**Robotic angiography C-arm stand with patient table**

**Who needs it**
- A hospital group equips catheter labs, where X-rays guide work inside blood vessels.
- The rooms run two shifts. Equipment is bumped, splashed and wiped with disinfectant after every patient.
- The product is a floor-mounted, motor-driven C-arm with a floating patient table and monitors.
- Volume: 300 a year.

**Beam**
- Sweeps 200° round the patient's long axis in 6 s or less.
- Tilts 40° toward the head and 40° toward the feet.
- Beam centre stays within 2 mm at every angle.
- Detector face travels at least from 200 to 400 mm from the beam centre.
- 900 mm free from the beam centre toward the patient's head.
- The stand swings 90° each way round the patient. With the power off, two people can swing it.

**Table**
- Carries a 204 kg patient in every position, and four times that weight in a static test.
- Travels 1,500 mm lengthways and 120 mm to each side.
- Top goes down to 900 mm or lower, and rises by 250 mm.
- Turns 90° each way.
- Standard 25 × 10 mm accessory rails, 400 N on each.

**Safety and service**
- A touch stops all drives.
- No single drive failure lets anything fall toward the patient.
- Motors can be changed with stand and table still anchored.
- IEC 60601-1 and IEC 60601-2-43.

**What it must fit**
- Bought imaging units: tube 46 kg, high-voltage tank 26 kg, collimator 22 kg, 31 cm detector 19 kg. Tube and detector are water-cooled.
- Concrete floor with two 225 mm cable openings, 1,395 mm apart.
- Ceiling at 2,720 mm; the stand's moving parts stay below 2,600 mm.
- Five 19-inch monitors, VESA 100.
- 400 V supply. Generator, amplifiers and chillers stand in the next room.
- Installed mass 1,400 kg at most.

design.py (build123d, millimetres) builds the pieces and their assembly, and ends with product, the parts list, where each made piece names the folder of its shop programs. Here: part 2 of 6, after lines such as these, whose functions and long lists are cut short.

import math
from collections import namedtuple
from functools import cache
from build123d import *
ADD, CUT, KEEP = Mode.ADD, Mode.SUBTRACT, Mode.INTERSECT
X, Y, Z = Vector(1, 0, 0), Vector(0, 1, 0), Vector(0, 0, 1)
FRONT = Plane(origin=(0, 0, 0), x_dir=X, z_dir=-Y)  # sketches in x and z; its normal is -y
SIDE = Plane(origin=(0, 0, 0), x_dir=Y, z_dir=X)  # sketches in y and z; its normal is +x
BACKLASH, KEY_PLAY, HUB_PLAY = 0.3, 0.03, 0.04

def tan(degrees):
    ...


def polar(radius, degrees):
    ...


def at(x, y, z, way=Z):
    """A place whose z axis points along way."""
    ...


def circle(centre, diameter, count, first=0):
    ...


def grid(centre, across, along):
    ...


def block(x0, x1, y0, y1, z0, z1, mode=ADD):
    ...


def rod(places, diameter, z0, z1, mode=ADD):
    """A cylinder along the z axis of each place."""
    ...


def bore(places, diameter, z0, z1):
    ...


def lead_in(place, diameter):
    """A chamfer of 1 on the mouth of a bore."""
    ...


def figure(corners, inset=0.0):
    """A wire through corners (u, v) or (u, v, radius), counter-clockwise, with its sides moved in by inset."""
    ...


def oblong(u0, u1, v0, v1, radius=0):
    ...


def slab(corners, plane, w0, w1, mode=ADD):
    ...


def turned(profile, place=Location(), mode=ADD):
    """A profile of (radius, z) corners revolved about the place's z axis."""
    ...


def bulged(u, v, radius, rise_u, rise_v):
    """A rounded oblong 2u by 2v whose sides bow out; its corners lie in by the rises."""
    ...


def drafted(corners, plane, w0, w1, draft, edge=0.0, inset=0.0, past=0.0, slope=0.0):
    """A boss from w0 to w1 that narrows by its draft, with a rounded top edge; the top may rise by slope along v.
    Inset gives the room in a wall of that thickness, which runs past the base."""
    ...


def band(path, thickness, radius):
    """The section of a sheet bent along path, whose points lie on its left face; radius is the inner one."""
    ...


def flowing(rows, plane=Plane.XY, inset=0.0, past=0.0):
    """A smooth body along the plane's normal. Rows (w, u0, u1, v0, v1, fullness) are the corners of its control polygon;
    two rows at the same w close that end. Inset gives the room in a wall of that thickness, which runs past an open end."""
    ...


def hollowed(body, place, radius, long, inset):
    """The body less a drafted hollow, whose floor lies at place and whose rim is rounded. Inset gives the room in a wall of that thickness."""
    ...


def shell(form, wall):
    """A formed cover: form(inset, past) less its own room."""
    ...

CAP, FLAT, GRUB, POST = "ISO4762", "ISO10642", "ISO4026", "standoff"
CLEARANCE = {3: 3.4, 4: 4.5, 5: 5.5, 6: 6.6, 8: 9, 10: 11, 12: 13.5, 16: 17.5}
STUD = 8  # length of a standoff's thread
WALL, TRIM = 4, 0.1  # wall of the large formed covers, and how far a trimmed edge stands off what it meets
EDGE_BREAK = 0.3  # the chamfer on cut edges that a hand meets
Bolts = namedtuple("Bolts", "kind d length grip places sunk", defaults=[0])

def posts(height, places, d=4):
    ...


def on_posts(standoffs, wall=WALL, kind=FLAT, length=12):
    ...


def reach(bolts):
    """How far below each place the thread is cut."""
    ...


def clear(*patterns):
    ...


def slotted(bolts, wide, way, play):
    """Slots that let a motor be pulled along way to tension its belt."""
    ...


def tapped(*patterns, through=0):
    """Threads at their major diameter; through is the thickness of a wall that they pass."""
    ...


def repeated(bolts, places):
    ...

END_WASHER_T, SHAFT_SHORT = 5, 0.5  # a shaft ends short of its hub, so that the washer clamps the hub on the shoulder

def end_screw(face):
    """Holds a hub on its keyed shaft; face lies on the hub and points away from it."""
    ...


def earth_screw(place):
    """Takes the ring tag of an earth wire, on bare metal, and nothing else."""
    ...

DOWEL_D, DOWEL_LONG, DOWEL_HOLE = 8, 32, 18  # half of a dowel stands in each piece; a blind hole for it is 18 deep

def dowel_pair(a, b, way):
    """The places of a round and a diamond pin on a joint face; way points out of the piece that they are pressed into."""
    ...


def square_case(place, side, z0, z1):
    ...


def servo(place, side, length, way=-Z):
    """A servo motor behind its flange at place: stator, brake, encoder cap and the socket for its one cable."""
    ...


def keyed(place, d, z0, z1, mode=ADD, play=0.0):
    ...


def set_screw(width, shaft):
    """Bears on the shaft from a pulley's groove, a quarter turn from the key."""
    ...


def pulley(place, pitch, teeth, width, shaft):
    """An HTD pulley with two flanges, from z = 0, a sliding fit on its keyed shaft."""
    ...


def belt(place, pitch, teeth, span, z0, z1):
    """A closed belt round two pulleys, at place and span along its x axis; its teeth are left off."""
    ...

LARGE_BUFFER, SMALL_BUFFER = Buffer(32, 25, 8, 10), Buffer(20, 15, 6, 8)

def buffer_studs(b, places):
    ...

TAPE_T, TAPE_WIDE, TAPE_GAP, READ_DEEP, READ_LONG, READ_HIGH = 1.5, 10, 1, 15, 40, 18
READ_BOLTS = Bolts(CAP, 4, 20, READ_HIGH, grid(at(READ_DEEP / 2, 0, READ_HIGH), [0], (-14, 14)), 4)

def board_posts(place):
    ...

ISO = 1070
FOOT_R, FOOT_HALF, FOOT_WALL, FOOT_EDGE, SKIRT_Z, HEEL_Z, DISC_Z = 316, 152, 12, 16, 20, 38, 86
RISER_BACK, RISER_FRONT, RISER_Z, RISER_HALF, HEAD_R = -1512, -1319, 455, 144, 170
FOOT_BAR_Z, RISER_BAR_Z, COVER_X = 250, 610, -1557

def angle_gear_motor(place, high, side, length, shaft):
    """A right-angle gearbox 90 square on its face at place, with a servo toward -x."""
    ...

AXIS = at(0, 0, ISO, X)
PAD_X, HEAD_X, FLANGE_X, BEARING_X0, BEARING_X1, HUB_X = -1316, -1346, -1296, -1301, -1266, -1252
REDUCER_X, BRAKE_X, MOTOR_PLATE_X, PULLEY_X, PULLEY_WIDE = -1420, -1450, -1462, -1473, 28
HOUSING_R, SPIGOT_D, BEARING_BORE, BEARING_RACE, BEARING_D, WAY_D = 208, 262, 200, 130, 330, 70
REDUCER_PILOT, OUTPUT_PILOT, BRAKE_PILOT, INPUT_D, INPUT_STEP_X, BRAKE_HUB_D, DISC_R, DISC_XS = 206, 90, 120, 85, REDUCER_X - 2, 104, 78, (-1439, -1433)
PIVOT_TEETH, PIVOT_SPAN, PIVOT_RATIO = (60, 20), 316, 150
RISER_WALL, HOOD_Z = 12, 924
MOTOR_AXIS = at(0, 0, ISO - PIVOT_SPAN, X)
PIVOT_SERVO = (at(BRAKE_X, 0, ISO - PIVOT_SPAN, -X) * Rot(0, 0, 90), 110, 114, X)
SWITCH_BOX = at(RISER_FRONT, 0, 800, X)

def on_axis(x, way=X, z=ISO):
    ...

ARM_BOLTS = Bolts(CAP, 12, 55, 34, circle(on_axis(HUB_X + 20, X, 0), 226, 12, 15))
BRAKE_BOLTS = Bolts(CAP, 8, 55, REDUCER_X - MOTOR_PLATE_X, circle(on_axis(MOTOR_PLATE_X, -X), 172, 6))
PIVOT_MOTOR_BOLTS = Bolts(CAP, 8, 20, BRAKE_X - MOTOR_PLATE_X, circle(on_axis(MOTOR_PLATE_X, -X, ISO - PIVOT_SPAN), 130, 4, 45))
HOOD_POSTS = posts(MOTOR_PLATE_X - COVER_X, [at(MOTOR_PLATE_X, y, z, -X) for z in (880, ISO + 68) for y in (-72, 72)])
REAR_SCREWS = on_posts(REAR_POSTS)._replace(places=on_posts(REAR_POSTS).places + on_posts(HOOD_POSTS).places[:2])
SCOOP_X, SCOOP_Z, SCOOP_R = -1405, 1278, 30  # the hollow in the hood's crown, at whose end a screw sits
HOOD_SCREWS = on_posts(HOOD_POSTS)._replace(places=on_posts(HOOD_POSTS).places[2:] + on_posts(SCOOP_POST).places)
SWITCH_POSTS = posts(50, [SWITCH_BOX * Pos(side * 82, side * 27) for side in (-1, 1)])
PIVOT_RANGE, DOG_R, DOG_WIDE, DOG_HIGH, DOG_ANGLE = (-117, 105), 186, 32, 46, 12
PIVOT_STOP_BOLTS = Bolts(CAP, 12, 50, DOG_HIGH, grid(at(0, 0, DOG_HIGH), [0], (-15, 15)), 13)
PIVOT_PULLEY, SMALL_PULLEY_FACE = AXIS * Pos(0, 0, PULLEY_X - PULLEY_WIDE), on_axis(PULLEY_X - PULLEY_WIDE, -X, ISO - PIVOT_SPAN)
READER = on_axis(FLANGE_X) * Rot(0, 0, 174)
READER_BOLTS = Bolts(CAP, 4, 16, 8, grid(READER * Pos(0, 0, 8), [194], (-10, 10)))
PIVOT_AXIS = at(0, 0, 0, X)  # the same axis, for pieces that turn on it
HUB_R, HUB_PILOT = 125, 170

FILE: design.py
@cache
def make_reducer_input():
    """One long key drives both the brake's hub and the pulley."""
    end = PULLEY_X - PULLEY_WIDE
    with BuildPart() as shaft:
        turned([(WAY_D / 2, end), (INPUT_D / 2 - 1, end), (INPUT_D / 2, end + 1), (INPUT_D / 2, INPUT_STEP_X), (45, INPUT_STEP_X), (45, HEAD_X - 10.04),
                (WAY_D / 2, HEAD_X - 10.04)], AXIS)
        keyed(AXIS, INPUT_D, end + 2, INPUT_STEP_X - 2)
        bore(AXIS, WAY_D, end, INPUT_STEP_X)
    return shaft.part


@cache
def make_pivot_brake():
    """Coil, springs and armature; drawn released, 0.2 off each face of the disc."""
    hub, (back, front) = BRAKE_HUB_D / 2 + 1, DISC_XS
    with BuildPart() as brake:
        turned([(hub, BRAKE_X), (98, BRAKE_X), (98, REDUCER_X), (BRAKE_PILOT / 2, REDUCER_X), (BRAKE_PILOT / 2, REDUCER_X - 4), (hub, REDUCER_X - 4), (hub, front + 0.2),
                (DISC_R + 1, front + 0.2), (DISC_R + 1, back - 0.2), (hub, back - 0.2)], AXIS)
        clear(BRAKE_BOLTS)
    return brake.part


@cache
def make_pivot_brake_hub():
    """With its friction disc. It lies between the shaft's shoulder and the pulley."""
    with BuildPart() as hub:
        rod(AXIS, BRAKE_HUB_D, PULLEY_X, INPUT_STEP_X)
        rod(AXIS, 2 * DISC_R, *DISC_XS)
        bore(AXIS, INPUT_D + HUB_PLAY, PULLEY_X, INPUT_STEP_X)
        keyed(AXIS, INPUT_D, PULLEY_X, INPUT_STEP_X, CUT, KEY_PLAY)
    return hub.part


@cache
def make_pivot_motor_plate():
    with BuildPart() as plate:
        slab([(-64, ISO - PIVOT_SPAN - 64, 15), (64, ISO - PIVOT_SPAN - 64, 15), (88, 860, 40), (104, ISO + 100, 50), (-104, ISO + 100, 50), (-88, 860, 40)], SIDE,
             MOTOR_PLATE_X, BRAKE_X)
        bore(AXIS, BRAKE_HUB_D + 6, MOTOR_PLATE_X, BRAKE_X)
        bore(MOTOR_AXIS, 102, MOTOR_PLATE_X, BRAKE_X)
        slotted(PIVOT_MOTOR_BOLTS, CLEARANCE[8], Z, 3)
        clear(BRAKE_BOLTS)
        tapped(HOOD_POSTS, through=BRAKE_X - MOTOR_PLATE_X)
    return plate.part


@cache
def make_pivot_motor():
    with BuildPart() as motor:
        servo(*PIVOT_SERVO)
        rod(MOTOR_AXIS, 95, BRAKE_X - 4, BRAKE_X)
        bore(MOTOR_AXIS, 24.06, BRAKE_X - 4, BRAKE_X + 60)
        tapped(PIVOT_MOTOR_BOLTS)
    return motor.part


@cache
def make_pivot_motor_shaft():
    with BuildPart() as shaft:
        rod(MOTOR_AXIS, 24, PULLEY_X, BRAKE_X + 59.9)
        rod(MOTOR_AXIS, 19, PULLEY_X - PULLEY_WIDE + SHAFT_SHORT, PULLEY_X)
        keyed(MOTOR_AXIS, 19, PULLEY_X - PULLEY_WIDE + 2, PULLEY_X - 2)
        tapped(end_screw(SMALL_PULLEY_FACE))
    return shaft.part


@cache
def make_pulley(pitch, teeth, width, shaft, set_screwed=True):
    with BuildPart() as wheel:
        pulley(Location(), pitch, teeth, width, shaft)
        if set_screwed:
            bore(at(0, 0, width / 2, Y), set_screw(width, shaft).d, 0, pitch * teeth)
    return wheel.part


@cache
def make_belt(pitch, teeth, span, pulleys_wide, wide):
    with BuildPart() as loop:
        belt(Location(), pitch, teeth, span, (pulleys_wide - wide) / 2, (pulleys_wide + wide) / 2)
    return loop.part


@cache
def make_encoder_ring():
    with BuildPart() as ring:
        turned(oblong(HUB_R + 0.1, HUB_R + 6, BEARING_X1 + 3, HUB_X - 2), PIVOT_AXIS)
    return ring.part


@cache
def make_encoder_reader():
    low, high = BEARING_X1 + 3 - FLANGE_X, HUB_X - 2 - FLANGE_X
    with BuildPart() as reader:
        slab([(170, 0), (202, 0), (202, 8), (184, 8), (184, high), (HUB_R + 6.5, high), (HUB_R + 6.5, low), (170, low)], Plane(READER * FRONT.location), -18, 18)
        clear(READER_BOLTS)
    return reader.part


BAND_T = 2


@cache
def make_drum_band():
    """A rolled and seam-welded strip."""
    r = HOUSING_R + 0.1
    with BuildPart() as ring:
        turned([(r, PAD_X - 1), (r + BAND_T, PAD_X - 1), (r + BAND_T, HUB_X + 4), (r, HUB_X + 4)], AXIS)
    return ring.part


HOOD_ROWS = [(PAD_X - 2, -210, 210, 844, 1280, 2), (-1400, -204, 204, 846, 1273, 2), (-1500, -189, 189, 843, 1258, 2.15), (COVER_X - WALL, -176, 176, 841, 1243, 2.3),
             (COVER_X - WALL, -128, 128, 880, 1190, 2.6)]


def hood_form(inset, past):
    return hollowed(flowing(HOOD_ROWS, SIDE, inset, past), on_axis(SCOOP_X, -X, SCOOP_Z) * Rot(0, 0, 90), SCOOP_R, 200, inset)


@cache
def make_drum_hood():
    with BuildPart() as hood:
        shell(hood_form, WALL)
        block(-1600, -1300, -300, 300, 700, HOOD_Z, CUT)
        clear(HOOD_SCREWS)
    return hood.part


def rear_cover_form(inset, past):
    return drafted(oblong(-RISER_HALF - 2, RISER_HALF + 2, -40, HOOD_Z + 80, 50), SIDE, RISER_BACK - 1, COVER_X - WALL, 6, 36, inset, past)


@cache
def make_rear_cover():
    with BuildPart() as cover:
        shell(rear_cover_form, WALL)
        block(-1600, -1500, -200, 200, HEEL_Z, HOOD_Z - 1, KEEP)
        clear(REAR_SCREWS)
    return cover.part


def switch_cover_form(inset, past):
    return drafted(oblong(-112, 112, -54, 54, 22), Plane(SWITCH_BOX), TRIM, SWITCH_POSTS.length + WALL, 5, 16, inset, past)


@cache
def make_switch_cover():
    with BuildPart() as cover:
        shell(switch_cover_form, WALL)
        clear(on_posts(SWITCH_POSTS))
    return cover.part


# ---------------------------------------------------------------- offset arm and carriage (origin at the isocenter)

ARM_BACK, ARM_FRONT, ARM_PAD, ARM_WALL, ARM_TOP, ARM_BOTTOM, ARM_END, DRUM_R = -1243, -1107, -1100, 12, 120, -132, 510, 144
ARM_MOUTH = 2 * DRUM_R - 32
ARC_IN, ARC_OUT, ARC_NEAR, ARC_FAR, WING_OUT, WING_END = 655, 765, 400, 510, 690, 610
ARC_Y = (ARC_NEAR + ARC_FAR) / 2
CHANNEL_IN, CHANNEL_OUT, CHANNEL_DEEP = 702, 750, 23
TRACK_T, TRACK_WIDE, TRACK_SUNK, TRACK_LIP = 3, 20, 1.5, 2  # hard strips lie in milled grooves, behind a lip
INNER_TRACK_R, OUTER_TRACK_R = CHANNEL_IN - TRACK_SUNK, CHANNEL_OUT + TRACK_SUNK - TRACK_T  # their smaller radii
ARC_RANGE = (-50, 45)
CHEEK_T, CHEEK_NEAR, CHEEK_FAR, CHEEK_IN = 20, ARC_NEAR - 3, ARC_FAR + 3, 699  # the cheeks' inner faces
BLOCK_FRONT, BLOCK_HALF = -1025, 116

# Full-complement cam followers; eccentric collars take up the track rollers' play, and shims the side rollers'. Roller, its width, shoulder, stud, its length and pitch, collar and its length.
# With the beam level, the worst track roller bears 11 kN of its 23 kN static rating, and the worst side roller 2.6 of 7.9.
Follower = namedtuple("Follower", "d wide shoulder stud long pitch collar collar_long")
TRACK_ROLLER, SIDE_ROLLER = Follower(35, 18, 27.6, 16, 32.5, 1.5, 20, 14), Follower(19, 11, 15, 8, 20, 1.25, 8, 9)
SPACER_D, SPACER_T, NUT_RECESS, SHIM_T = 32, 5, 36, 0.5  # a spacer sets each track roller over the middle of its strip
COVER_GAP = 15  # room for the rollers' nuts
COVER_NEAR, COVER_SEAM, COVER_FAR = CHEEK_NEAR - CHEEK_T - COVER_GAP - WALL, 485, CHEEK_FAR + CHEEK_T + COVER_GAP + WALL

# Two T10 belts lie side by side on the arc's back, teeth down. Two idlers lift them round the pulley, with 14 teeth in mesh.
# Each alone is good for 1,900 N, and the arc's weight asks 710.
ARC_TEETH, ARC_PITCH, BELT_WIDE, BELT_HIGH, BELT_BACK, CORD_R = 32, 10, 32, 4.5, 2, ARC_OUT + 3.4
BELT_YS = (-20, 20)  # from the arc's middle; the clamps' middle screws pass between them
PULLEY_R, BELT_IDLER_D, BELT_IDLER_ANGLE = ARC_TEETH * ARC_PITCH / math.tau, 60, 6.3
PULLEY_TIP = PULLEY_R - 0.93
ARC_PULLEY_X = -ARC_OUT - BELT_HIGH - 2 - PULLEY_TIP
HOSE_X, HOSE_Y, TONGUE_Z = -1178, 434, -7


def on_arc(radius, degrees):
    """x and z of a point on the arc; the angle runs up from -x."""
    x, z = polar(radius, degrees)
    return -x, z


def station(radius, degrees, y, way=None):
    """A place on the arc; without a way it points out along the radius."""
    x, z = on_arc(radius, degrees)
    return at(x, y, z, way) if way else Rot(0, degrees, 0) * at(-radius, y, 0, -X)


def swept(corners, first, last, mode=ADD, holes=()):
    """A section of (radius, y) corners turned along the arc between two angles."""
    flip = lambda points: figure([(-c[0], *c[1:]) for c in points][::-1])
    add(Solid.revolve(Face(flip(corners), [flip(h) for h in holes]), last - first, Axis.Y).moved(Rot(0, first, 0)), mode=mode)


def bowed(radius, first, last):
    """The corner whose radius makes a side run along the arc between two angles."""
    half = (last - first) / 2
    return (*on_arc(radius / math.cos(math.radians(half)), first + half), 0.9 * radius)


CHEEKS = ((CHEEK_NEAR, Y), (CHEEK_FAR, -Y))  # inner face, and the way to the arc
INNER_PATH, OUTER_PATH = INNER_TRACK_R + TRACK_T + TRACK_ROLLER.d / 2, OUTER_TRACK_R - TRACK_ROLLER.d / 2
ROLLERS = [station(r, a, y, way) for y, way in CHEEKS for r, a in ((INNER_PATH, -8.5), (OUTER_PATH, -5.5), (OUTER_PATH, 18.5), (INNER_PATH, 21.5))]
SIDE_R, SIDE_Y, SIDE_ANGLES = 724, ARC_NEAR + CHANNEL_DEEP - CHEEK_NEAR - SHIM_T - SIDE_ROLLER.d / 2, (-13, 26)
SIDE_BLOCK_HALF, SIDE_BLOCK_HIGH, SIDE_BLOCK_WEB, SIDE_NOTCH = 25, 19, 10, oblong(-16, 40, -10, 10)
SIDE_BLOCKS = [station(SIDE_R, a, y) * Rot(0, 0, turn) * Pos(SHIM_T, 0) for y, turn in ((CHEEK_NEAR, 0), (CHEEK_FAR, 180)) for a in SIDE_ANGLES]
SIDE_BLOCK_BOLTS = Bolts(FLAT, 6, 30, CHEEK_T + SHIM_T, [at(-CHEEK_T - SHIM_T, v, SIDE_BLOCK_HIGH / 2, -X) for v in (-17.5, 17.5)])
ROLLER_SEATS = [p * at(0, 0, SPACER_T - CHEEK_T, -Z) for p in ROLLERS]  # for their washers and nuts
SIDE_ROLLER_SEATS = [p * Pos(SIDE_Y, 0, SIDE_BLOCK_WEB) for p in SIDE_BLOCKS]
TIE_R = 806  # outside the belt clamps' screws, which pass under the ties
TIES = [on_arc(TIE_R, a) for a in (26.5, -13)]
OUTSIDES = ((CHEEK_NEAR - CHEEK_T, -Y), (CHEEK_FAR + CHEEK_T, Y))
TIE_BOLTS = Bolts(FLAT, 10, 40, CHEEK_T, [at(x, y, z, way) for y, way in OUTSIDES for x, z in TIES])
CHEEK_BOLTS = Bolts(CAP, 12, 40, CHEEK_T, [at(x, y, z, way) for y, way in OUTSIDES for x in (-1084, -1042) for z in (-104, -52, 52, 104)])
BLOCK_BOLTS = Bolts(CAP, 16, 100, BLOCK_FRONT - ARM_PAD, grid(at(BLOCK_FRONT, ARC_Y, 0, X), (-30, 30), (-80, 80)))
BLOCK_DOWELS = dowel_pair((ARM_PAD, ARC_Y, -90), (ARM_PAD, ARC_Y, 90), X)
CHEEK_DOWELS = [dowel_pair((-1063, y, -104), (-1063, y, 104), -way) for y, way in CHEEKS]
ARC_READ_HEAD, READ_WAY = at(-ARC_OUT - TAPE_T - TAPE_GAP, CHEEK_NEAR, 0, Y) * Rot(0, 0, 180), at(BLOCK_FRONT, ARC_Y, 0, X)
ARC_FLANGE, ARC_FLANGE_T, ARC_PILOT = 124, 10, 104  # the motor comes out with its pulley on
ARC_MOTOR_BOLTS = Bolts(FLAT, 8, 30, ARC_FLANGE_T, circle(at(ARC_PULLEY_X, CHEEK_FAR + CHEEK_T + ARC_FLANGE_T, 0, Y), 140, 4, 45))
CARRIAGE_POSTS = posts(COVER_GAP, [at(x, y, z, way) for y, way in OUTSIDES for x, z in (on_arc(770, 22), on_arc(764, -10.5), (-960, 95), (-960, -95))])
CARRIAGE_SCREWS = on_posts(CARRIAGE_POSTS)
BELT_IDLERS = [station(ARC_OUT + BELT_HIGH + 0.2 + BELT_IDLER_D / 2, side * BELT_IDLER_ANGLE, CHEEK_FAR, -Y) for side in (-1, 1)]
BELT_IDLER_BOLTS = Bolts(CAP, 12, 40, CHEEK_T, [p * at(0, 0, -CHEEK_T, -Z) for p in BELT_IDLERS])
ARM_POSTS = posts(45, [at(ARM_FRONT, y, TONGUE_Z, X) for y in (170, 235)])
ARM_BACK_SCREWS = Bolts(FLAT, 4, 12, WALL, grid(at(ARM_BACK - WALL, 0, 0, -X), (245, 480), (-85, 85)))
DOG = at(ARM_BACK, DOG_R, 0, -X)
DOG_BOSS = 22


def half(bolts, far):
    count = len(bolts.places) // 2
    return bolts._replace(places=bolts.places[count:] if far else bolts.places[:count])


@cache
def arm_body(inset=0):
    """A drum on the pivot that runs on into a box beam, drawn toward +x."""
    outline = [(-DRUM_R, -DRUM_R, DRUM_R), (70, -DRUM_R, 100), (130, ARM_BOTTOM, 100), (ARM_END + 60, ARM_BOTTOM), (ARM_END + 60, ARM_TOP), (130, ARM_TOP, 100),
               (60, DRUM_R, 100), (-DRUM_R, DRUM_R, DRUM_R)]
    return drafted(outline, SIDE, ARM_BACK, ARM_FRONT, 1.5, 0 if inset else 6, inset)


@cache
def arm_core():
    with BuildPart() as core:
        add(arm_body(ARM_WALL))
        block(-1300, ARM_BOLTS.places[0].position.X, -200, 600, -200, 200, CUT)
        block(ARM_PAD - 24, -1000, CHEEK_NEAR - 10, 600, -200, 200, CUT)
        rod(PIVOT_AXIS, ARM_MOUTH, -1200, ARM_FRONT + 30)
        slab(oblong(-20, 20, -34, 34, 12), Plane(DOG), 0, -DOG_BOSS, CUT)
    return core.part


def arm_pads(stock=0):
    return [drafted(oblong(-136, 136, -136, 136, 136), SIDE, ARM_BACK, HUB_X - stock, 5),
            drafted(oblong(CHEEK_NEAR, ARM_END + 40, -112, 106, 8), SIDE, ARM_FRONT, ARM_PAD + stock, 5)]


def arm_casting(stock=0):
    with BuildPart() as arm:
        add([arm_body(), *arm_pads(stock)])
        add(arm_core(), mode=CUT)
        block(-1300, -1000, ARM_END, 700, -200, 200, CUT)
        bore(PIVOT_AXIS, HUB_PILOT - 2 * stock, HUB_X - stock, ARM_FRONT)
        bore(at(HOSE_X, HOSE_Y, 0), WAY_D, 60, 200)
    return arm.part


@cache
def make_offset_arm():
    with BuildPart() as arm:
        add(arm_casting())
        lead_in(on_axis(HUB_X, -X, 0), HUB_PILOT)
        clear(ARM_BOLTS)
        tapped(BLOCK_BOLTS, through=24)
        tapped(ARM_POSTS, ARM_BACK_SCREWS, through=ARM_WALL + 1)
        tapped(repeated(PIVOT_STOP_BOLTS, [DOG]), through=DOG_BOSS)
        bore(DOG, DOWEL_D, 0, -DOG_BOSS)
        bore(BLOCK_DOWELS, DOWEL_D, 0, -24)
        bore(READ_WAY, 11, ARM_PAD - BLOCK_FRONT, ARM_PAD - BLOCK_FRONT - 24)
    return arm.part


@cache
def make_carriage_block():
    with BuildPart() as body:
        slab(oblong(CHEEK_NEAR, CHEEK_FAR, -BLOCK_HALF, BLOCK_HALF), SIDE, ARM_PAD, BLOCK_FRONT)
        clear(BLOCK_BOLTS)
        tapped(CHEEK_BOLTS)
        bore(BLOCK_DOWELS, DOWEL_D, 0, DOWEL_HOLE)
        bore([p for pair in CHEEK_DOWELS for p in pair], DOWEL_D, 0, -DOWEL_HOLE)
        bore(READ_WAY, 11, 0, ARM_PAD - BLOCK_FRONT)
    return body.part


CHEEK = [(ARM_PAD, -BLOCK_HALF, 4), (-890, -BLOCK_HALF, 60), (*on_arc(815, -16), 20), (*on_arc(CHEEK_IN, -16), 5), bowed(CHEEK_IN, -16, 29), (*on_arc(CHEEK_IN, 29), 5),
         (*on_arc(835, 29), 25), (-950, BLOCK_HALF, 110), (ARM_PAD, BLOCK_HALF, 4)]


@cache
def make_cheek(far):
    y, way = CHEEKS[far]
    with BuildPart() as cheek:
        slab(CHEEK, FRONT, -y, way.Y * CHEEK_T - y)
        bore(ROLLERS[4 * far:4 * far + 4], TRACK_ROLLER.collar, 0, -CHEEK_T)
        bore(ROLLER_SEATS[4 * far:4 * far + 4], NUT_RECESS, 0, SPACER_T)
        bore(CHEEK_DOWELS[far], DOWEL_D, 0, CHEEK_T)
        clear(*(half(b, far) for b in (CHEEK_BOLTS, TIE_BOLTS, repeated(SIDE_BLOCK_BOLTS, SIDE_BLOCKS))))
        tapped(half(CARRIAGE_POSTS, far))
        if far:
            bore(at(ARC_PULLEY_X, y, 0, Y), ARC_PILOT + 0.05, 0, CHEEK_T)
            clear(BELT_IDLER_BOLTS)
            tapped(ARC_MOTOR_BOLTS, through=CHEEK_T)
        else:
            tapped(repeated(READ_BOLTS, [ARC_READ_HEAD]), through=CHEEK_T)
    return cheek.part


@cache
def make_roller_spacer():
    with BuildPart() as spacer:
        turned(oblong(TRACK_ROLLER.collar / 2 + 0.05, SPACER_D / 2, 0, SPACER_T))
    return spacer.part


@cache
def make_roller_shim():
    """Picked to suit. With the block's two screws slack it slides out toward the arc's middle, by the tab that stands past the cheek."""
    with BuildPart() as shim:
        slab(oblong(-SIDE_BLOCK_HALF, SIDE_BLOCK_HALF, CHEEK_IN - SIDE_R - 5, SIDE_BLOCK_HIGH, 2), SIDE, -SHIM_T, 0)
        for _, v, z in (p.position for p in SIDE_BLOCK_BOLTS.places):
            slab(oblong(v - 3.5, v + 3.5, z - 3.5, z + 20, 3.5), SIDE, -SHIM_T, 0, CUT)
    return shim.part


@cache
def make_cheek_tie():
    long = CHEEK_FAR - CHEEK_NEAR
    with BuildPart() as tie:
        turned([(0, 0), (13, 0), (14, 1), (14, long - 1), (13, long), (0, long)])
        bore([Location(), at(0, 0, long, -Z)], 10, 0, 23)
    return tie.part


@cache
def make_cam_follower(f):
    """Its stud points to -z, and has a socket to turn or hold it by."""
    r, collar = f.d / 2 - 0.02, f.collar / 2 - 0.02
    with BuildPart() as roller:
        turned([(0, -f.long), (f.stud / 2, -f.long), (f.stud / 2, -f.collar_long), (collar, -f.collar_long), (collar, 0), (f.shoulder / 2, 0), (f.shoulder / 2, 0.8),
                (r, 0.8, 0.6), (r, f.wide + 0.8, 0.6), (0, f.wide + 0.8)])
        with BuildSketch(Plane.XY.offset(-f.long)):
            RegularPolygon(f.stud / 4, 6, major_radius=False)
        extrude(amount=f.stud / 2, mode=CUT)
    return roller.part


@cache
def make_side_roller_block():
    with BuildPart() as body:
        block(0, 23.5, -SIDE_BLOCK_HALF, SIDE_BLOCK_HALF, 0, SIDE_BLOCK_HIGH)
        slab(SIDE_NOTCH, Plane.XY, SIDE_BLOCK_WEB, SIDE_BLOCK_HIGH, CUT)
        bore(Pos(SIDE_Y, 0), SIDE_ROLLER.collar, 0, SIDE_BLOCK_WEB)
        tapped(SIDE_BLOCK_BOLTS)
    return body.part


ARC_DRIVE, ARC_SERVO = at(ARC_PULLEY_X, CHEEK_FAR + CHEEK_T, 0, Y), (78, 60, 160)
RIM_D, RIM_T, BELT_PLAY = ARC_PILOT - 1, 1.5, 0.5  # the pulley's rims guide the belts, and pass the cheek's bore
PULLEY_LONG = BELT_YS[1] - BELT_YS[0] + BELT_WIDE + 2 * (BELT_PLAY + RIM_T)
PULLEY_FACE = ARC_Y + PULLEY_LONG / 2 - CHEEK_FAR - CHEEK_T
ARC_PULLEY_END = at(ARC_PULLEY_X, ARC_Y - PULLEY_LONG / 2, 0, -Y)


@cache
def make_arc_gear_motor():
    with BuildPart() as motor:
        square_case(ARC_DRIVE, ARC_FLANGE, 0, ARC_FLANGE_T)
        rod(ARC_DRIVE, ARC_PILOT, -4, 0)
        angle_gear_motor(ARC_DRIVE, *ARC_SERVO, 28)
        clear(ARC_MOTOR_BOLTS)
    return motor.part


@cache
def make_arc_shaft():
    with BuildPart() as shaft:
        rod(ARC_DRIVE, 28, PULLEY_FACE, 38.9)
        rod(ARC_DRIVE, 22, PULLEY_FACE - PULLEY_LONG + SHAFT_SHORT, PULLEY_FACE)
        keyed(ARC_DRIVE, 22, PULLEY_FACE - PULLEY_LONG + 2, PULLEY_FACE - 2)
        tapped(end_screw(ARC_PULLEY_END))
    return shaft.part


@cache
def make_arc_pulley():
    top, step = PULLEY_TIP, 360 / ARC_TEETH
    with BuildPart() as wheel:
        slab([polar(r, (k + f) * step) for k in range(ARC_TEETH) for r, f in ((top, -0.36), (top - 3, -0.2), (top - 3, 0.2), (top, 0.36))], Plane(ARC_DRIVE),
             PULLEY_FACE - PULLEY_LONG, PULLEY_FACE)
        for middle, half_wide in ((RIM_T / 2, RIM_T / 2), (PULLEY_LONG / 2, BELT_YS[1] - BELT_WIDE / 2 - BELT_PLAY), (PULLEY_LONG - RIM_T / 2, RIM_T / 2)):
            rod(ARC_DRIVE, RIM_D, PULLEY_FACE - middle - half_wide, PULLEY_FACE - middle + half_wide)
        bore(ARC_DRIVE, 22 + HUB_PLAY, PULLEY_FACE - PULLEY_LONG, PULLEY_FACE)
        keyed(ARC_DRIVE, 22, PULLEY_FACE - PULLEY_LONG, PULLEY_FACE, CUT, KEY_PLAY)
    return wheel.part


@cache
def make_belt_idler():
    """A roller on a post, which leads the belts round the pulley."""
    low, high = (CHEEK_FAR - ARC_Y + side * PULLEY_LONG / 2 for side in (-1, 1))
    with BuildPart() as idler:
        turned([(0, 0), (17, 0), (17, low), (BELT_IDLER_D / 2, low, 1), (BELT_IDLER_D / 2, high, 1), (0, high)])
        bore(Location(), BELT_IDLER_BOLTS.d, 0, reach(BELT_IDLER_BOLTS) - CHEEK_T)
    return idler.part


@cache
def make_belt_loop():
    """The stretch of an arc belt that runs under the idlers and round the pulley. It is a piece of its own, without teeth,
    and the stretch between the idlers lies on the arc as well."""
    idler, wheel = Vector(BELT_IDLERS[1].position.X, BELT_IDLERS[1].position.Z), Vector(ARC_PULLEY_X, 0)
    small, large = BELT_IDLER_D / 2 + BELT_BACK, PULLEY_TIP + 0.03
    lean = Vector(1, 0).rotate(Axis.Z, X.get_angle(idler - wheel) + math.degrees(math.acos((small + large) / (idler - wheel).length)))
    start = (-idler).normalized().rotate(Axis.Z, -19.5)
    flip = lambda p: Vector(p.X, -p.Y)

    def side(out):
        a, middle, b, c = idler + start * (small - out), idler + (start - lean).normalized() * (small - out), idler - lean * (small - out), wheel + lean * (large + out)
        return a, [*(Edge.make_three_point_arc(f(a), f(middle), f(b)) for f in (Vector, flip)), *(Edge.make_line(f(b), f(c)) for f in (Vector, flip)),
                   Edge.make_three_point_arc(c, wheel - X * (large + out), flip(c))]

    (a, inner), (b, outer) = side(0), side(BELT_BACK)
    section = Face(Wire([*inner, *outer, Edge.make_line(a, b), Edge.make_line(flip(a), flip(b))]))
    with BuildPart() as loop:
        add(Solid.extrude(FRONT.offset(-ARC_Y - BELT_WIDE / 2) * section, -Y * BELT_WIDE))
    return loop.part


TONGUE_X, NOSE_Y, FLARE_Y, FLARE_R = -1058, 18, 250, 125
TONGUE_LINE = [(0, ARM_BACK - 60), (163, ARM_BACK - 60), (152, TONGUE_X, 58), (0, TONGUE_X)]
HUB_LINE = [(0, ARM_BACK - 30), (209, ARM_BACK - 30), (196, -1140, 200), (165, -1068, 48), (0, -1068)]
HUB_BUTTON, LAMP = at(-1110, -183, 0, (0.43, -1, 0)), at(-1068, -122, 0, X)


def arm_cover_form(inset, past):
    """The round hub, and the tongue that runs from it and flares into the carriage."""
    whole = lambda line: Plane.XZ * Face(figure([(-c[0], *c[1:]) for c in line[-2:0:-1]] + line[1:-1], inset))
    spun = lambda line, angle: Solid.revolve(whole(line).split(Plane.YZ), angle, Axis.Z)
    upright = Plane(origin=(0, NOSE_Y, TONGUE_Z), x_dir=Z, z_dir=X)
    section = upright * whole(TONGUE_LINE)
    flare = Solid.revolve(section.moved(Pos(0, FLARE_Y - NOSE_Y)), 75, Axis((TONGUE_X + FLARE_R, FLARE_Y, 0), -Z))
    return spun(HUB_LINE, 360).moved(PIVOT_AXIS).fuse((upright * spun(TONGUE_LINE, 180)).fuse(Solid.extrude(section, Y * (FLARE_Y - NOSE_Y)), flare))


@cache
def make_arm_front_cover():
    with BuildPart() as cover:
        add(arm_cover_form(0, 0))
        add(arm_cover_form(WALL, 0), mode=CUT)
        clear(on_posts(ARM_POSTS))
        bore(HUB_BUTTON, 16.5, 10, -20)
        bore(LAMP, 8.5, 10, -20)
        block(ARM_BACK + 2 * TRIM, -900, -300, COVER_NEAR - 0.5, -300, 300, KEEP)
    return cover.part


@cache
def make_hub_lamp():
    with BuildPart() as lamp:
        slab(oblong(-28, 9, -7, 7, 7), Plane.XY, 0.1, 3)
        rod(Location(), 8.4, -8, 0.1)
    return lamp.part


@cache
def make_hub_button():
    with BuildPart() as button:
        turned([(0, -14), (8.2, -14), (8.2, 0.2), (15, 0.2), (15, 4, 1.5), (9, 4), (9, 3), (0, 3)])
    return button.part


@cache
def make_arm_back_cover():
    with BuildPart() as cover:
        slab(oblong(100, COVER_FAR, -164, 142, 12), SIDE, ARM_BACK - WALL, ARM_BACK)
        bore(PIVOT_AXIS, 2 * HOUSING_R + 12, -1300, -1200)
        clear(ARM_BACK_SCREWS)
    return cover.part


def carriage_outline(front):
    return [(ARM_BACK - 40, -164), (-890, -164, 70), (*on_arc(835, -18.5), 25), (*on_arc(front, -18.5), 16), bowed(front, -18.5, 31.5), (*on_arc(front, 31.5), 16),
            (*on_arc(868, 31.5), 45), (-975, 142, 100), (ARM_BACK - 40, 142)]


def near_cover_form(inset, past):
    return drafted(carriage_outline(ARC_IN + 2), FRONT, TRIM - COVER_SEAM, -COVER_NEAR, 3, 8, inset, past)


def far_cover_form(inset, past):
    return drafted(carriage_outline(WING_OUT + 1), FRONT, -TRIM - COVER_SEAM, -COVER_FAR, 3, 8, inset, past)


ARC_WAY = 784  # the covers keep outside this radius where the arc passes
ARM_WINDOW = oblong(ARM_BACK - 60, ARM_PAD - 1, ARM_BOTTOM - 3, ARM_TOP + 3, 8)
MOTOR_WINDOW = oblong(ARM_BACK + 22, ARC_PULLEY_X + 48, -52, 52, 12)
CUFF = at(HOSE_X, HOSE_Y, 142 - (COVER_SEAM - HOSE_Y) * tan(3), (0, -tan(3), 1))


@cache
def make_carriage_near_cover():
    with BuildPart() as cover:
        shell(near_cover_form, WALL)
        block(-1400, ARM_BACK + 2 * TRIM, 300, 600, -300, 300, CUT)
        bore(at(0, 0, 0, Y), 2 * ARC_WAY, CHEEK_NEAR, COVER_SEAM + 1)
        slab(ARM_WINDOW, FRONT, -COVER_NEAR + 1, -COVER_NEAR - 10, CUT)
        bore(CUFF, 70, 5, -10)
        clear(half(CARRIAGE_SCREWS, 0))
    return cover.part


@cache
def make_carriage_far_cover():
    with BuildPart() as cover:
        shell(far_cover_form, WALL)
        block(-1400, ARM_BACK + 2 * TRIM, 300, 600, -300, 300, CUT)
        bore(at(0, 0, 0, Y), 2 * ARC_WAY, COVER_SEAM - 1, CHEEK_FAR)
        slab(MOTOR_WINDOW, FRONT, -COVER_FAR - 1, -COVER_FAR + 10, CUT)
        clear(half(CARRIAGE_SCREWS, 1))
    return cover.part


def arc_motor_cover_form(inset, past):
    return drafted(oblong(ARM_BACK + 10, ARC_PULLEY_X + 72, -72, 72, 30), FRONT, -TRIM - COVER_FAR, -COVER_FAR - 70, 5, 16, inset, past)


@cache
def make_arc_motor_cover():
    with BuildPart() as cover:
        shell(arc_motor_cover_form, WALL)
    return cover.part


HOSE_D = 90


@cache
def make_hose_cuff():
    with BuildPart() as cuff:
        turned([(31, -8), (34.8, -8), (34.8, 0), (48, 0), (48, 24), (44, 24), (44, 4), (31, 4)])
    return cuff.part


# ---------------------------------------------------------------- arc and tube end (origin at the isocenter)

TRACK_ENDS, BELT_ENDS = (-89.98, 89.98), (-58, 63)  # the end blocks shut the strips in

ARC_SECTION = [(ARC_IN, ARC_NEAR, 5), (CHANNEL_IN, ARC_NEAR, 1), (CHANNEL_IN, ARC_NEAR + CHANNEL_DEEP), (CHANNEL_OUT, ARC_NEAR + CHANNEL_DEEP),
               (CHANNEL_OUT, ARC_NEAR, 1), (ARC_OUT, ARC_NEAR, 7),
               (ARC_OUT, ARC_FAR, 7), (CHANNEL_OUT, ARC_FAR, 1), (CHANNEL_OUT, ARC_FAR - CHANNEL_DEEP), (CHANNEL_IN, ARC_FAR - CHANNEL_DEEP), (CHANNEL_IN, ARC_FAR, 1),
               (WING_OUT, ARC_FAR, 1),
               (WING_OUT, WING_END, 8), (ARC_IN, WING_END, 5)]
ARC_HOLLOWS = [oblong(ARC_IN + 10, 737, ARC_NEAR + 33, ARC_FAR - 33, 3), oblong(ARC_IN + 5, WING_OUT - 5, ARC_FAR + 4, WING_END - 22, 4)]
SIDE_TRACK_R, SIDE_TRACK_WIDE, GROOVE_PLAY = 716.5, 14, 0.1
TRACK_YS = (ARC_NEAR + TRACK_LIP + TRACK_WIDE / 2, ARC_FAR - TRACK_LIP - TRACK_WIDE / 2)
SIDE_TRACK_YS = (ARC_NEAR + CHANNEL_DEEP + TRACK_T / 2, ARC_FAR - CHANNEL_DEEP - TRACK_T / 2)
DUCT_Y, DUCT_R = 551, (ARC_IN + WING_OUT) / 2
DUCT_ANGLES = (0.6, 9)
DUCT_HOLES = [station(ARC_IN, a, DUCT_Y) for a in DUCT_ANGLES]
END_T, END_NEAR, END_R = 60, 290, (ARC_IN + ARC_OUT) / 2
ENDS = [Pos(END_T / 2, 0, END_R), Pos(END_T / 2, 0, -END_R) * Rot(0, 180, 0)]  # the two end blocks, each about its own middle
PORTS = [(679, 415), (679, 495), (751, 438), (751, 472)]
END_BOLTS = Bolts(CAP, 12, 80, END_T, [at(END_T, y, side * r, X) for side in (1, -1) for r, y in PORTS])
END_FACE = [(u, v) for u in (-15, 15) for v in (-38, 0, 38)]
END_DOWELS = [dowel_pair((0, 425, side * 693), (0, ARC_Y, side * 751), X) for side in (1, -1)]
FACE_DOWELS = [dowel_pair((END_T / 2, END_NEAR, side * END_R - 45), (END_T / 2, END_NEAR, side * END_R + 45), -Y) for side in (1, -1)]  # for lift plate and tube arm

# A stop stands at each end of each channel, and holds its three strips down. The side rollers' blocks meet its buffer 1.1 degrees past the range.
ARC_STOP_R, ARC_STOP_HALF, ARC_STOP_HIGH = 729, 20, CHANNEL_DEEP - 1
ARC_STOP_ANGLES = (SIDE_ANGLES[0] - ARC_RANGE[1] - 5.8, SIDE_ANGLES[1] - ARC_RANGE[0] + 5.8)
ARC_STOPS = [Rot(0, a, 0) * at(-ARC_STOP_R, y, 0, way) for y, way in ((ARC_NEAR + CHANNEL_DEEP, -Y), (ARC_FAR - CHANNEL_DEEP, Y)) for a in ARC_STOP_ANGLES]
ARC_STOP_BOLT = Bolts(FLAT, 8, 35, ARC_STOP_HIGH, [at(0, 0, ARC_STOP_HIGH)])
ARC_STOP_ENDS = [at(-4, side * ARC_STOP_HALF, ARC_STOP_HIGH / 2, side * Y) for side in (1, -1)]

# Under each clamp a steel comb lies on the arc, with its rungs between nine teeth of each belt.
BELT_CLAMPS, CLAMP_T, CLAMP_WIDE, CLAMP_TEETH, RUNG = [Rot(0, a, 0) for a in BELT_ENDS], 6, 100, 9, 4.6
TOOTH_ANGLE, COMB_T, CLAMP_HIGH = math.degrees(ARC_PITCH / CORD_R), BELT_HIGH - BELT_BACK, BELT_HIGH + CLAMP_T
TEETH = [(k - (CLAMP_TEETH - 1) / 2) * TOOTH_ANGLE for k in range(CLAMP_TEETH)]
COMB_SLOT = math.degrees((ARC_PITCH - RUNG) / CORD_R)
CLAMP_HALF = TEETH[-1] + TOOTH_ANGLE - COMB_SLOT / 2
CLAMP_BOLTS = Bolts(CAP, 6, 18, CLAMP_HIGH, [station(ARC_OUT + CLAMP_HIGH, a, ARC_Y + y) for a in (-2, 2) for y in (-42, 0, 42)])  # their holes end short of the tracks' grooves
ARC_EARTH = earth_screw(station(ARC_IN, 5, 468) * Rot(180, 0, 0))
END_COVER_X, END_DRAFT, END_POST_VS = 149, 3, (-25, 25)
END_POSTS = posts(END_COVER_X - WALL - END_T, [at(END_T, ARC_Y, side * END_R + v, X) for side in (1, -1) for v in END_POST_VS])  # the cables are tied to the inner ones


@cache
def make_arc():
    with BuildPart() as arc:
        swept(ARC_SECTION, -90, 90, holes=ARC_HOLLOWS)
        aside = SIDE_TRACK_WIDE / 2 + GROOVE_PLAY
        flank = [(aside + EDGE_BREAK, -TRACK_T / 2), (aside, EDGE_BREAK - TRACK_T / 2), (aside, TRACK_T / 2)]  # of the side track's groove, from its broken edge inward
        groove = [*flank, *((-u, v) for u, v in flank[::-1])]
        for y, floor, way in zip(TRACK_YS, SIDE_TRACK_YS, (1, -1)):
            swept(oblong(INNER_TRACK_R, OUTER_TRACK_R + TRACK_T, y - TRACK_WIDE / 2, y + TRACK_WIDE / 2), -91, 91, CUT)
            swept([(SIDE_TRACK_R + way * u, floor + way * v) for u, v in groove], -91, 91, CUT)
        tapped(END_BOLTS)
        bore([p for pair in END_DOWELS for p in pair], DOWEL_D, 0, -DOWEL_HOLE)
        bore(repeated(CLAMP_BOLTS, BELT_CLAMPS).places, CLAMP_BOLTS.d, 1 - CLAMP_HIGH, -reach(CLAMP_BOLTS))
        tapped(repeated(ARC_STOP_BOLT, ARC_STOPS), through=11)
        bore(ARC_EARTH.places, ARC_EARTH.d, 1, -10.5)
        bore(DUCT_HOLES, 50, -2, 7)
    return arc.part


@cache
def make_track(radius):
    """It slides into its groove from the arc's end, on a film of retaining compound."""
    with BuildPart() as track:
        swept(oblong(radius, radius + TRACK_T, -TRACK_WIDE / 2, TRACK_WIDE / 2), *TRACK_ENDS)
    return track.part


@cache
def make_side_track():
    """Lies flush in the floor of a channel, under the side rollers."""
    with BuildPart() as track:
        swept(oblong(SIDE_TRACK_R - SIDE_TRACK_WIDE / 2, SIDE_TRACK_R + SIDE_TRACK_WIDE / 2, -TRACK_T / 2, TRACK_T / 2), *TRACK_ENDS)
    return track.part


@cache
def make_arc_stop():
    """Its x axis points at the arc's middle."""
    with BuildPart() as stop:
        block(ARC_STOP_R - OUTER_TRACK_R + 0.5, ARC_STOP_R - INNER_TRACK_R - TRACK_T - 0.1, -ARC_STOP_HALF, ARC_STOP_HALF, 0, ARC_STOP_HIGH)
        clear(ARC_STOP_BOLT)
        tapped(buffer_studs(SMALL_BUFFER, ARC_STOP_ENDS))
    return stop.part


@cache
def make_belt_comb():
    with BuildPart() as comb:
        swept(oblong(ARC_OUT, ARC_OUT + COMB_T, ARC_Y - CLAMP_WIDE / 2, ARC_Y + CLAMP_WIDE / 2), -CLAMP_HALF, CLAMP_HALF)
        for y in BELT_YS:
            for a in TEETH:
                swept(oblong(ARC_OUT - 1, ARC_OUT + 9, ARC_Y + y - BELT_WIDE / 2, ARC_Y + y + BELT_WIDE / 2), a - COMB_SLOT / 2, a + COMB_SLOT / 2, CUT)
        clear(CLAMP_BOLTS._replace(grip=CLAMP_HIGH + 1))
    return comb.part


@cache
def make_arc_belt():
    """Its teeth are drawn only where the combs hold them, and square."""
    with BuildPart() as strip:
        swept(oblong(ARC_OUT, ARC_OUT + BELT_HIGH, ARC_Y - BELT_WIDE / 2 + 0.1, ARC_Y + BELT_WIDE / 2 - 0.1), BELT_ENDS[0] - CLAMP_HALF, BELT_ENDS[1] + CLAMP_HALF)
        for a in (end + tooth - TOOTH_ANGLE / 2 for end in BELT_ENDS for tooth in (*TEETH, TEETH[-1] + TOOTH_ANGLE)):
            swept(oblong(ARC_OUT - 1, ARC_OUT + COMB_T, ARC_NEAR, ARC_FAR), a - TOOTH_ANGLE / 4, a + TOOTH_ANGLE / 4, CUT)
    return strip.part


@cache
def make_belt_clamp():
    """Presses the belts' teeth into the comb."""
    with BuildPart() as clamp:
        swept(oblong(ARC_OUT + BELT_HIGH, ARC_OUT + CLAMP_HIGH, ARC_Y - CLAMP_WIDE / 2, ARC_Y + CLAMP_WIDE / 2), -CLAMP_HALF, CLAMP_HALF)
        clear(CLAMP_BOLTS)
    return clamp.part


@cache
def make_arc_tape():
    """If it disagrees with the motor's encoder, a belt has jumped or broken, and the controller stops."""
    with BuildPart() as tape:
        swept(oblong(ARC_OUT, ARC_OUT + TAPE_T, CHEEK_NEAR + READ_HIGH - TAPE_WIDE, CHEEK_NEAR + READ_HIGH), -ARC_RANGE[1] - 4, -ARC_RANGE[0] + 4)
    return tape.part


@cache
def make_end_block():
    """Carries tube or lift out sideways from the arc's end. Dowels at both its joints keep the beam on the isocenter."""
    low, high = ARC_IN - END_R, ARC_OUT - END_R
    with BuildPart() as body:
        slab([(END_NEAR, low), (ARC_FAR + 2, low), (ARC_FAR + 2, high), (END_NEAR, high)], SIDE, -END_T / 2, END_T / 2)
        bore([at(0, y, r - END_R, X) for r, y in PORTS], CLEARANCE[12], -END_T / 2, END_T / 2)
        bore([ENDS[0].inverse() * p for p in END_DOWELS[0]], DOWEL_D, 0, END_T)
        bore([ENDS[0].inverse() * p for p in FACE_DOWELS[0]], DOWEL_D, 0, -DOWEL_HOLE)
        bore([at(u, END_NEAR, v, Y) for u, v in END_FACE], 10, 0, 23)
        bore([at(side * END_T / 2, ARC_Y, v, -side * X) for side in (1, -1) for v in END_POST_VS], 4, 0, 10)
    return body.part


END_PAD, END_MAT_T, END_BUMPER_T = oblong(10, END_COVER_X + 8, 460, WING_END + 55, 22), 5, 15
END_MAT = Pos(0, 0, ARC_IN - 14) * Rot(0, -END_DRAFT, 0)
END_MAT_LEAD = END_MAT * Pos(70, 594)


@cache
def make_end_pad(thick):
    """The mat under the upper end cover, or the rubber on it."""
    with BuildPart() as pad:
        slab(END_PAD, Plane.XY, -thick, 0)
    return pad.part


def end_cover_form(upper, inset, past):
    """About the end block's middle line. The lower one is bevelled to swing over the foot."""
    high, far = (ARC_OUT - ARC_IN) / 2 + 14, WING_END + 14
    corner = [(far, -high, 18)] if upper else [(ARC_FAR + 16, -high, 30), (far, 6, 30)]
    return drafted([(ARC_NEAR - 45, -high, 18), *corner, (far, high, 18), (ARC_NEAR - 45, high, 18)], SIDE, 0, END_COVER_X, END_DRAFT, 9, inset, past)


@cache
def make_end_cover(upper):
    """Open toward the arc and toward the tube or lift."""
    with BuildPart() as cover:
        shell(lambda inset, past: end_cover_form(upper, inset, past), WALL)
        block(-1, END_COVER_X + 1, 0, ARC_NEAR - 2, -99, 99, CUT)
        clear(Bolts(FLAT, 4, 12, WALL, [at(END_COVER_X, ARC_Y, v, X) for v in END_POST_VS]))
        if upper:
            bore(Pos(0, 0, -END_R) * END_MAT_LEAD, 7, -1, WALL + 1)
    return cover.part


ELBOW_X, ELBOW_Z, ELBOW_Y, ELBOW_R, ELBOW_D, ELBOW_TOP, ELBOW_LEG = -603, 55, 604, 56, 92, 172, 18  # it lies close beside the wing, and so clears the foot however it is turned


SADDLE, SADDLE_BASE, SADDLE_TOP, SADDLE_WALL = oblong(ARC_NEAR + 8, WING_END - 6, -24, 134, 14), -670, -626, 3
HUMP_Y, HUMP_ROOT = 480, 2  # the hump's root is rounded, and one wall more inside


def saddle_form(inset):
    """A shallow box with a hump, whose open end takes the elbow."""
    r = ELBOW_D / 2 + 0.05 + SADDLE_WALL
    top, foot = ELBOW_X + r, r + (ELBOW_X - SADDLE_BASE + 10) * tan(3)
    shoulder = foot - (top - SADDLE_BASE + 10) * tan(3)
    section = Face(figure([(-foot, SADDLE_BASE - 10), (foot, SADDLE_BASE - 10), (shoulder, top, r - 0.1), (-shoulder, top, r - 0.1)], inset))
    upright = Plane(origin=(0, HUMP_Y, ELBOW_Z), x_dir=Z, z_dir=X)
    hump = (upright * Solid.revolve((Plane.XZ * section).split(Plane.YZ), 180, Axis.Z)).fuse(Solid.extrude(upright * (Plane.XZ * section), Y * 160))
    box = drafted(SADDLE, SIDE, SADDLE_BASE, SADDLE_TOP, 3, 6, inset)
    solid, skins = box.fuse(hump), [Shell(s.faces()) for s in (box, hump)]
    root = [e for e in solid.edges() if e.center().X > SADDLE_BASE + 1 and all(skin.distance_to(e @ 0.5) < 0.01 for skin in skins)]
    return solid.fillet(HUMP_ROOT + inset, root).intersect(drafted(SADDLE, SIDE, SADDLE_BASE, top + 10, 3)).solid()


def inside_arc():
    return Solid.make_cylinder(ARC_IN, 400, Plane((0, 300, 0), x_dir=X, z_dir=Y))


@cache
def make_hose_saddle():
    with BuildPart() as saddle:
        add(saddle_form(0))
        add(saddle_form(SADDLE_WALL), mode=CUT)
        add(inside_arc(), mode=KEEP)
    return saddle.part


@cache
def make_hose_elbow():
    """It swivels on its bonded spigot and follows the hose as the arc runs; spigot and elbow are one piece here."""
    with BuildPart() as elbow:
        with BuildLine() as path:
            Line((-ELBOW_LEG, 0), (0, 0))
            bend = JernArc((0, 0), (1, 0), ELBOW_R, 90)
            Line(bend @ 1, (ELBOW_R, ELBOW_TOP - ELBOW_Z))
        with BuildSketch(Plane.YZ.offset(-ELBOW_LEG)):
            Circle(ELBOW_D / 2)
            Circle(ELBOW_D / 2 - 4, mode=CUT)
        sweep(path=path.line)
    return elbow.part


DECK_TOP, DECK_Z, TUBE_Z, TUBE_D, COLLIMATOR_TOP = -ARC_IN, -675, -775, 170, -409  # the focal spot lies at -720
DECK_X0, DECK_X1, DECK_NEAR, RIB_T, TUBE_WALL, PORT_D = -136, 196, -125, 14, 22, 90
TUBE_ARM_BOLTS = Bolts(CAP, 10, 40, TUBE_WALL, [at(END_T / 2 + u, END_NEAR - TUBE_WALL, v - END_R, -Y) for u, v in END_FACE if v < 30])
TUBE_BOLTS = Bolts(FLAT, 10, 40, DECK_TOP - DECK_Z, grid(at(0, 0, DECK_TOP), (-65, 65), (-50, 50)))
TANK_BOLTS = Bolts(FLAT, 10, 40, DECK_TOP - DECK_Z, grid(at(30, 175, DECK_TOP), (-105, 105), (-45, 45)))
COLLIMATOR_BOLTS = Bolts(CAP, 8, 25, 10, grid(at(0, 0, DECK_TOP + 10), (-118, 118), (-75, 75)))
BOWL_Z, SEAM_Z, LEDGE_Z, GASKET_T, GASKET_WIDE = -937, -743, COLLIMATOR_TOP + 20 + WALL, 6, 32
BOWL_POSTS = posts(70, grid(at(0, 0, BOWL_Z + WALL + 70, -Z), (-30, 110), [0]))
LEDGE_POSTS = posts(20, grid(at(0, 0, COLLIMATOR_TOP), (-92, 92), (-85, 85)))
CAP_POSTS = posts(35, [p * Pos(0, 0, LEDGE_POSTS.length + WALL) for p in LEDGE_POSTS.places])  # they clamp the tube cover
CAP_MOUNTS = posts(20, [p * Pos(0, 0, CAP_POSTS.length) for p in CAP_POSTS.places])  # rubber: the cap yields, and presses the ribbon under its rim
TUBE_BOARD, HV_XS, HV_PLUG, TANK_NEAR = at(-10, 175, DECK_TOP), (-65, 125), (36, 60), 105
DIMPLE, DIMPLE_R, DIMPLE_SCREW = at(-252, 150, -725), 40, Bolts(CAP, 4, 12, WALL, [at(-228, 150, -725)])  # the hollow in the cover's side, and the screw in its floor
STAY_T, STAY_HALF, STAY_R, STAY_BOLTS = 3, 15, 4, Bolts(CAP, 4, 12, 3, grid(at(0, 150, DECK_TOP + 3), (-126, -108), [0]))
STAY = [(-236, -725 - WALL), (-199, -725 - WALL), (-199, DECK_TOP + STAY_T), (-100, DECK_TOP + STAY_T)]
TUBE_WAY = at(104, END_NEAR, -712, Y)
DECK_PADS = [oblong(-82, 82, -66, 66, 10), oblong(-92, 152, 112, 238, 10)]
BOLT_SEAT, BOLT_SEAT_Z = oblong(-8, 68, 240, END_NEAR - TUBE_WALL, 11), 13 - END_R


@cache
def tube_arm_body(stock=0):
    """A deck with an end wall, two ribs and the pads for tube and tank under it."""
    under = DECK_Z + 4
    with BuildPart() as arm:
        add(drafted([(DECK_X0, DECK_NEAR, 25), (DECK_X1 - 50, DECK_NEAR, 25), (DECK_X1, 60, 60), (DECK_X1, END_NEAR + 5.5, 4), (DECK_X0, END_NEAR + 5.5, 4)], Plane.XY,
                    DECK_TOP + stock, -ARC_OUT, 1.2))
        add(drafted(oblong(DECK_X0 + RIB_T + 2, DECK_X1 - RIB_T - 2, -300, END_NEAR - TUBE_WALL - 1, 10), Plane.XY, -ARC_OUT - 1, under, 1.5), mode=CUT)
        slab([(-300, under), (-300, -800), (END_NEAR - 50, -800), (END_NEAR - 50, -ARC_OUT), (92, under)], SIDE, -200, 250, CUT)
        add([drafted(pad, Plane.XY, under, DECK_Z - stock, 5) for pad in DECK_PADS])
    return arm.part


@cache
def make_tube_arm():
    with BuildPart() as arm:
        add(tube_arm_body())
        block(-200, 250, END_NEAR, 400, -800, -600, CUT)
        bore(Location(), PORT_D, DECK_Z, DECK_TOP)
        bore(TUBE_WAY, 50, 0, -40)
        slab(BOLT_SEAT, Plane.XY, -800, BOLT_SEAT_Z, CUT)
        clear(TUBE_ARM_BOLTS, TUBE_BOLTS, TANK_BOLTS)
        tapped(COLLIMATOR_BOLTS, through=DECK_TOP - DECK_Z - 4)
        tapped(board_posts(TUBE_BOARD), STAY_BOLTS)
        bore(FACE_DOWELS[1], DOWEL_D, 0, DOWEL_HOLE)
    return arm.part


@cache
def make_xray_tube():
    with BuildPart() as tube:
        turned([(0, -165), (TUBE_D / 2, -165, 30), (TUBE_D / 2, 255, 30), (0, 255)], at(0, 0, TUBE_Z, X))
        slab(oblong(-82, 82, -66, 66, 10), Plane.XY, TUBE_Z, DECK_Z)
        slab(oblong(-50, 130, -20, 20, 8), Plane.XY, BOWL_POSTS.places[0].position.Z, TUBE_Z)
        rod([at(215, 0, TUBE_Z + z, Y) for z in (-25, 25)], 18, 0, TUBE_D / 2 + 8)
        rod([at(x, 0, TUBE_Z, Y) for x in HV_XS], HV_PLUG[0] + 24, 0, TANK_NEAR - 0.5)
        bore([at(x, TANK_NEAR, TUBE_Z, -Y) for x in HV_XS], HV_PLUG[0] + 0.2, 0, HV_PLUG[1] + 0.5)
        bore(Location(), 50, DECK_Z, DECK_Z - 12)
        tapped(TUBE_BOLTS, BOWL_POSTS)
    return tube.part


@cache
def make_hv_tank():
    """Its anode and cathode plugs go straight into the tube's receptacles; the two are joined on the bench."""
    with BuildPart() as tank:
        slab(oblong(-105, 165, TANK_NEAR, 240, 14), Plane.XY, -850, DECK_Z)
        rod([at(x, TANK_NEAR, TUBE_Z, -Y) for x in HV_XS], HV_PLUG[0], 0, HV_PLUG[1])
        tapped(TANK_BOLTS)
    return tank.part


@cache
def make_cover_stay():
    with BuildPart() as stay:
        slab(band(STAY, STAY_T, STAY_R), FRONT, -DIMPLE.position.Y - STAY_HALF, -DIMPLE.position.Y + STAY_HALF)
        clear(STAY_BOLTS)
        tapped(DIMPLE_SCREW, through=STAY_T)
    return stay.part


@cache
def make_cap_mount():
    with BuildPart() as mount:
        turned([(0, -STUD), (2, -STUD), (2, 0), (7.5, 0), (7.5, CAP_MOUNTS.length), (0, CAP_MOUNTS.length)])
        bore(Location(), 4, CAP_MOUNTS.length, CAP_MOUNTS.length - 10)
    return mount.part


@cache
def make_collimator():
    with BuildPart() as box:
        slab(oblong(-132, 132, -100, 100, 10), Plane.XY, DECK_TOP, DECK_TOP + 10)
        slab(oblong(-105, 105, -105, 105, 14), Plane.XY, DECK_TOP + 10, COLLIMATOR_TOP)
        slab(oblong(-62, 62, -62, 62, 5), Plane.XY, COLLIMATOR_TOP - 8, COLLIMATOR_TOP, CUT)
        clear(COLLIMATOR_BOLTS)
        tapped(LEDGE_POSTS)
    return box.part


SEAM_ROW = (-252, 340, -190, 394, 3.4)
BOWL_TOP, DRAIN = SEAM_Z + 12, at(40, 70, BOWL_Z)  # the bowl ends inside the cover, so that what runs down drips off outside
BOWL_ROWS = [(BOWL_TOP, -245.5, 333.5, -183.5, 387.5, 3.4), (-808, -244, 332, -182, 383, 3.4), (-888, -214, 304, -164, 320, 3.2), (BOWL_Z, -150, 225, -120, 190, 3),
             (BOWL_Z, -90, 165, -70, 110, 3)]
TUBE_ROWS = [(SEAM_Z, *SEAM_ROW), (-670, -247, 335, -186, 389, 3.4), (-612, -232, 308, -181, 376, 3.4), (-596, -217, 282, -175, 225, 3.2),
             (-490, -194, 236, -167, 186, 3.5),
             (-405, -168, 208, -158, 168, 4.6), (LEDGE_Z, -162, 202, -154, 163, 4.8), (LEDGE_Z, -146, 186, -138, 147, 4.8)]
CAP_OUTLINE = [(u + 20, v + 4, r) for u, v, r in bulged(182, 158, 55, 10, 10)]
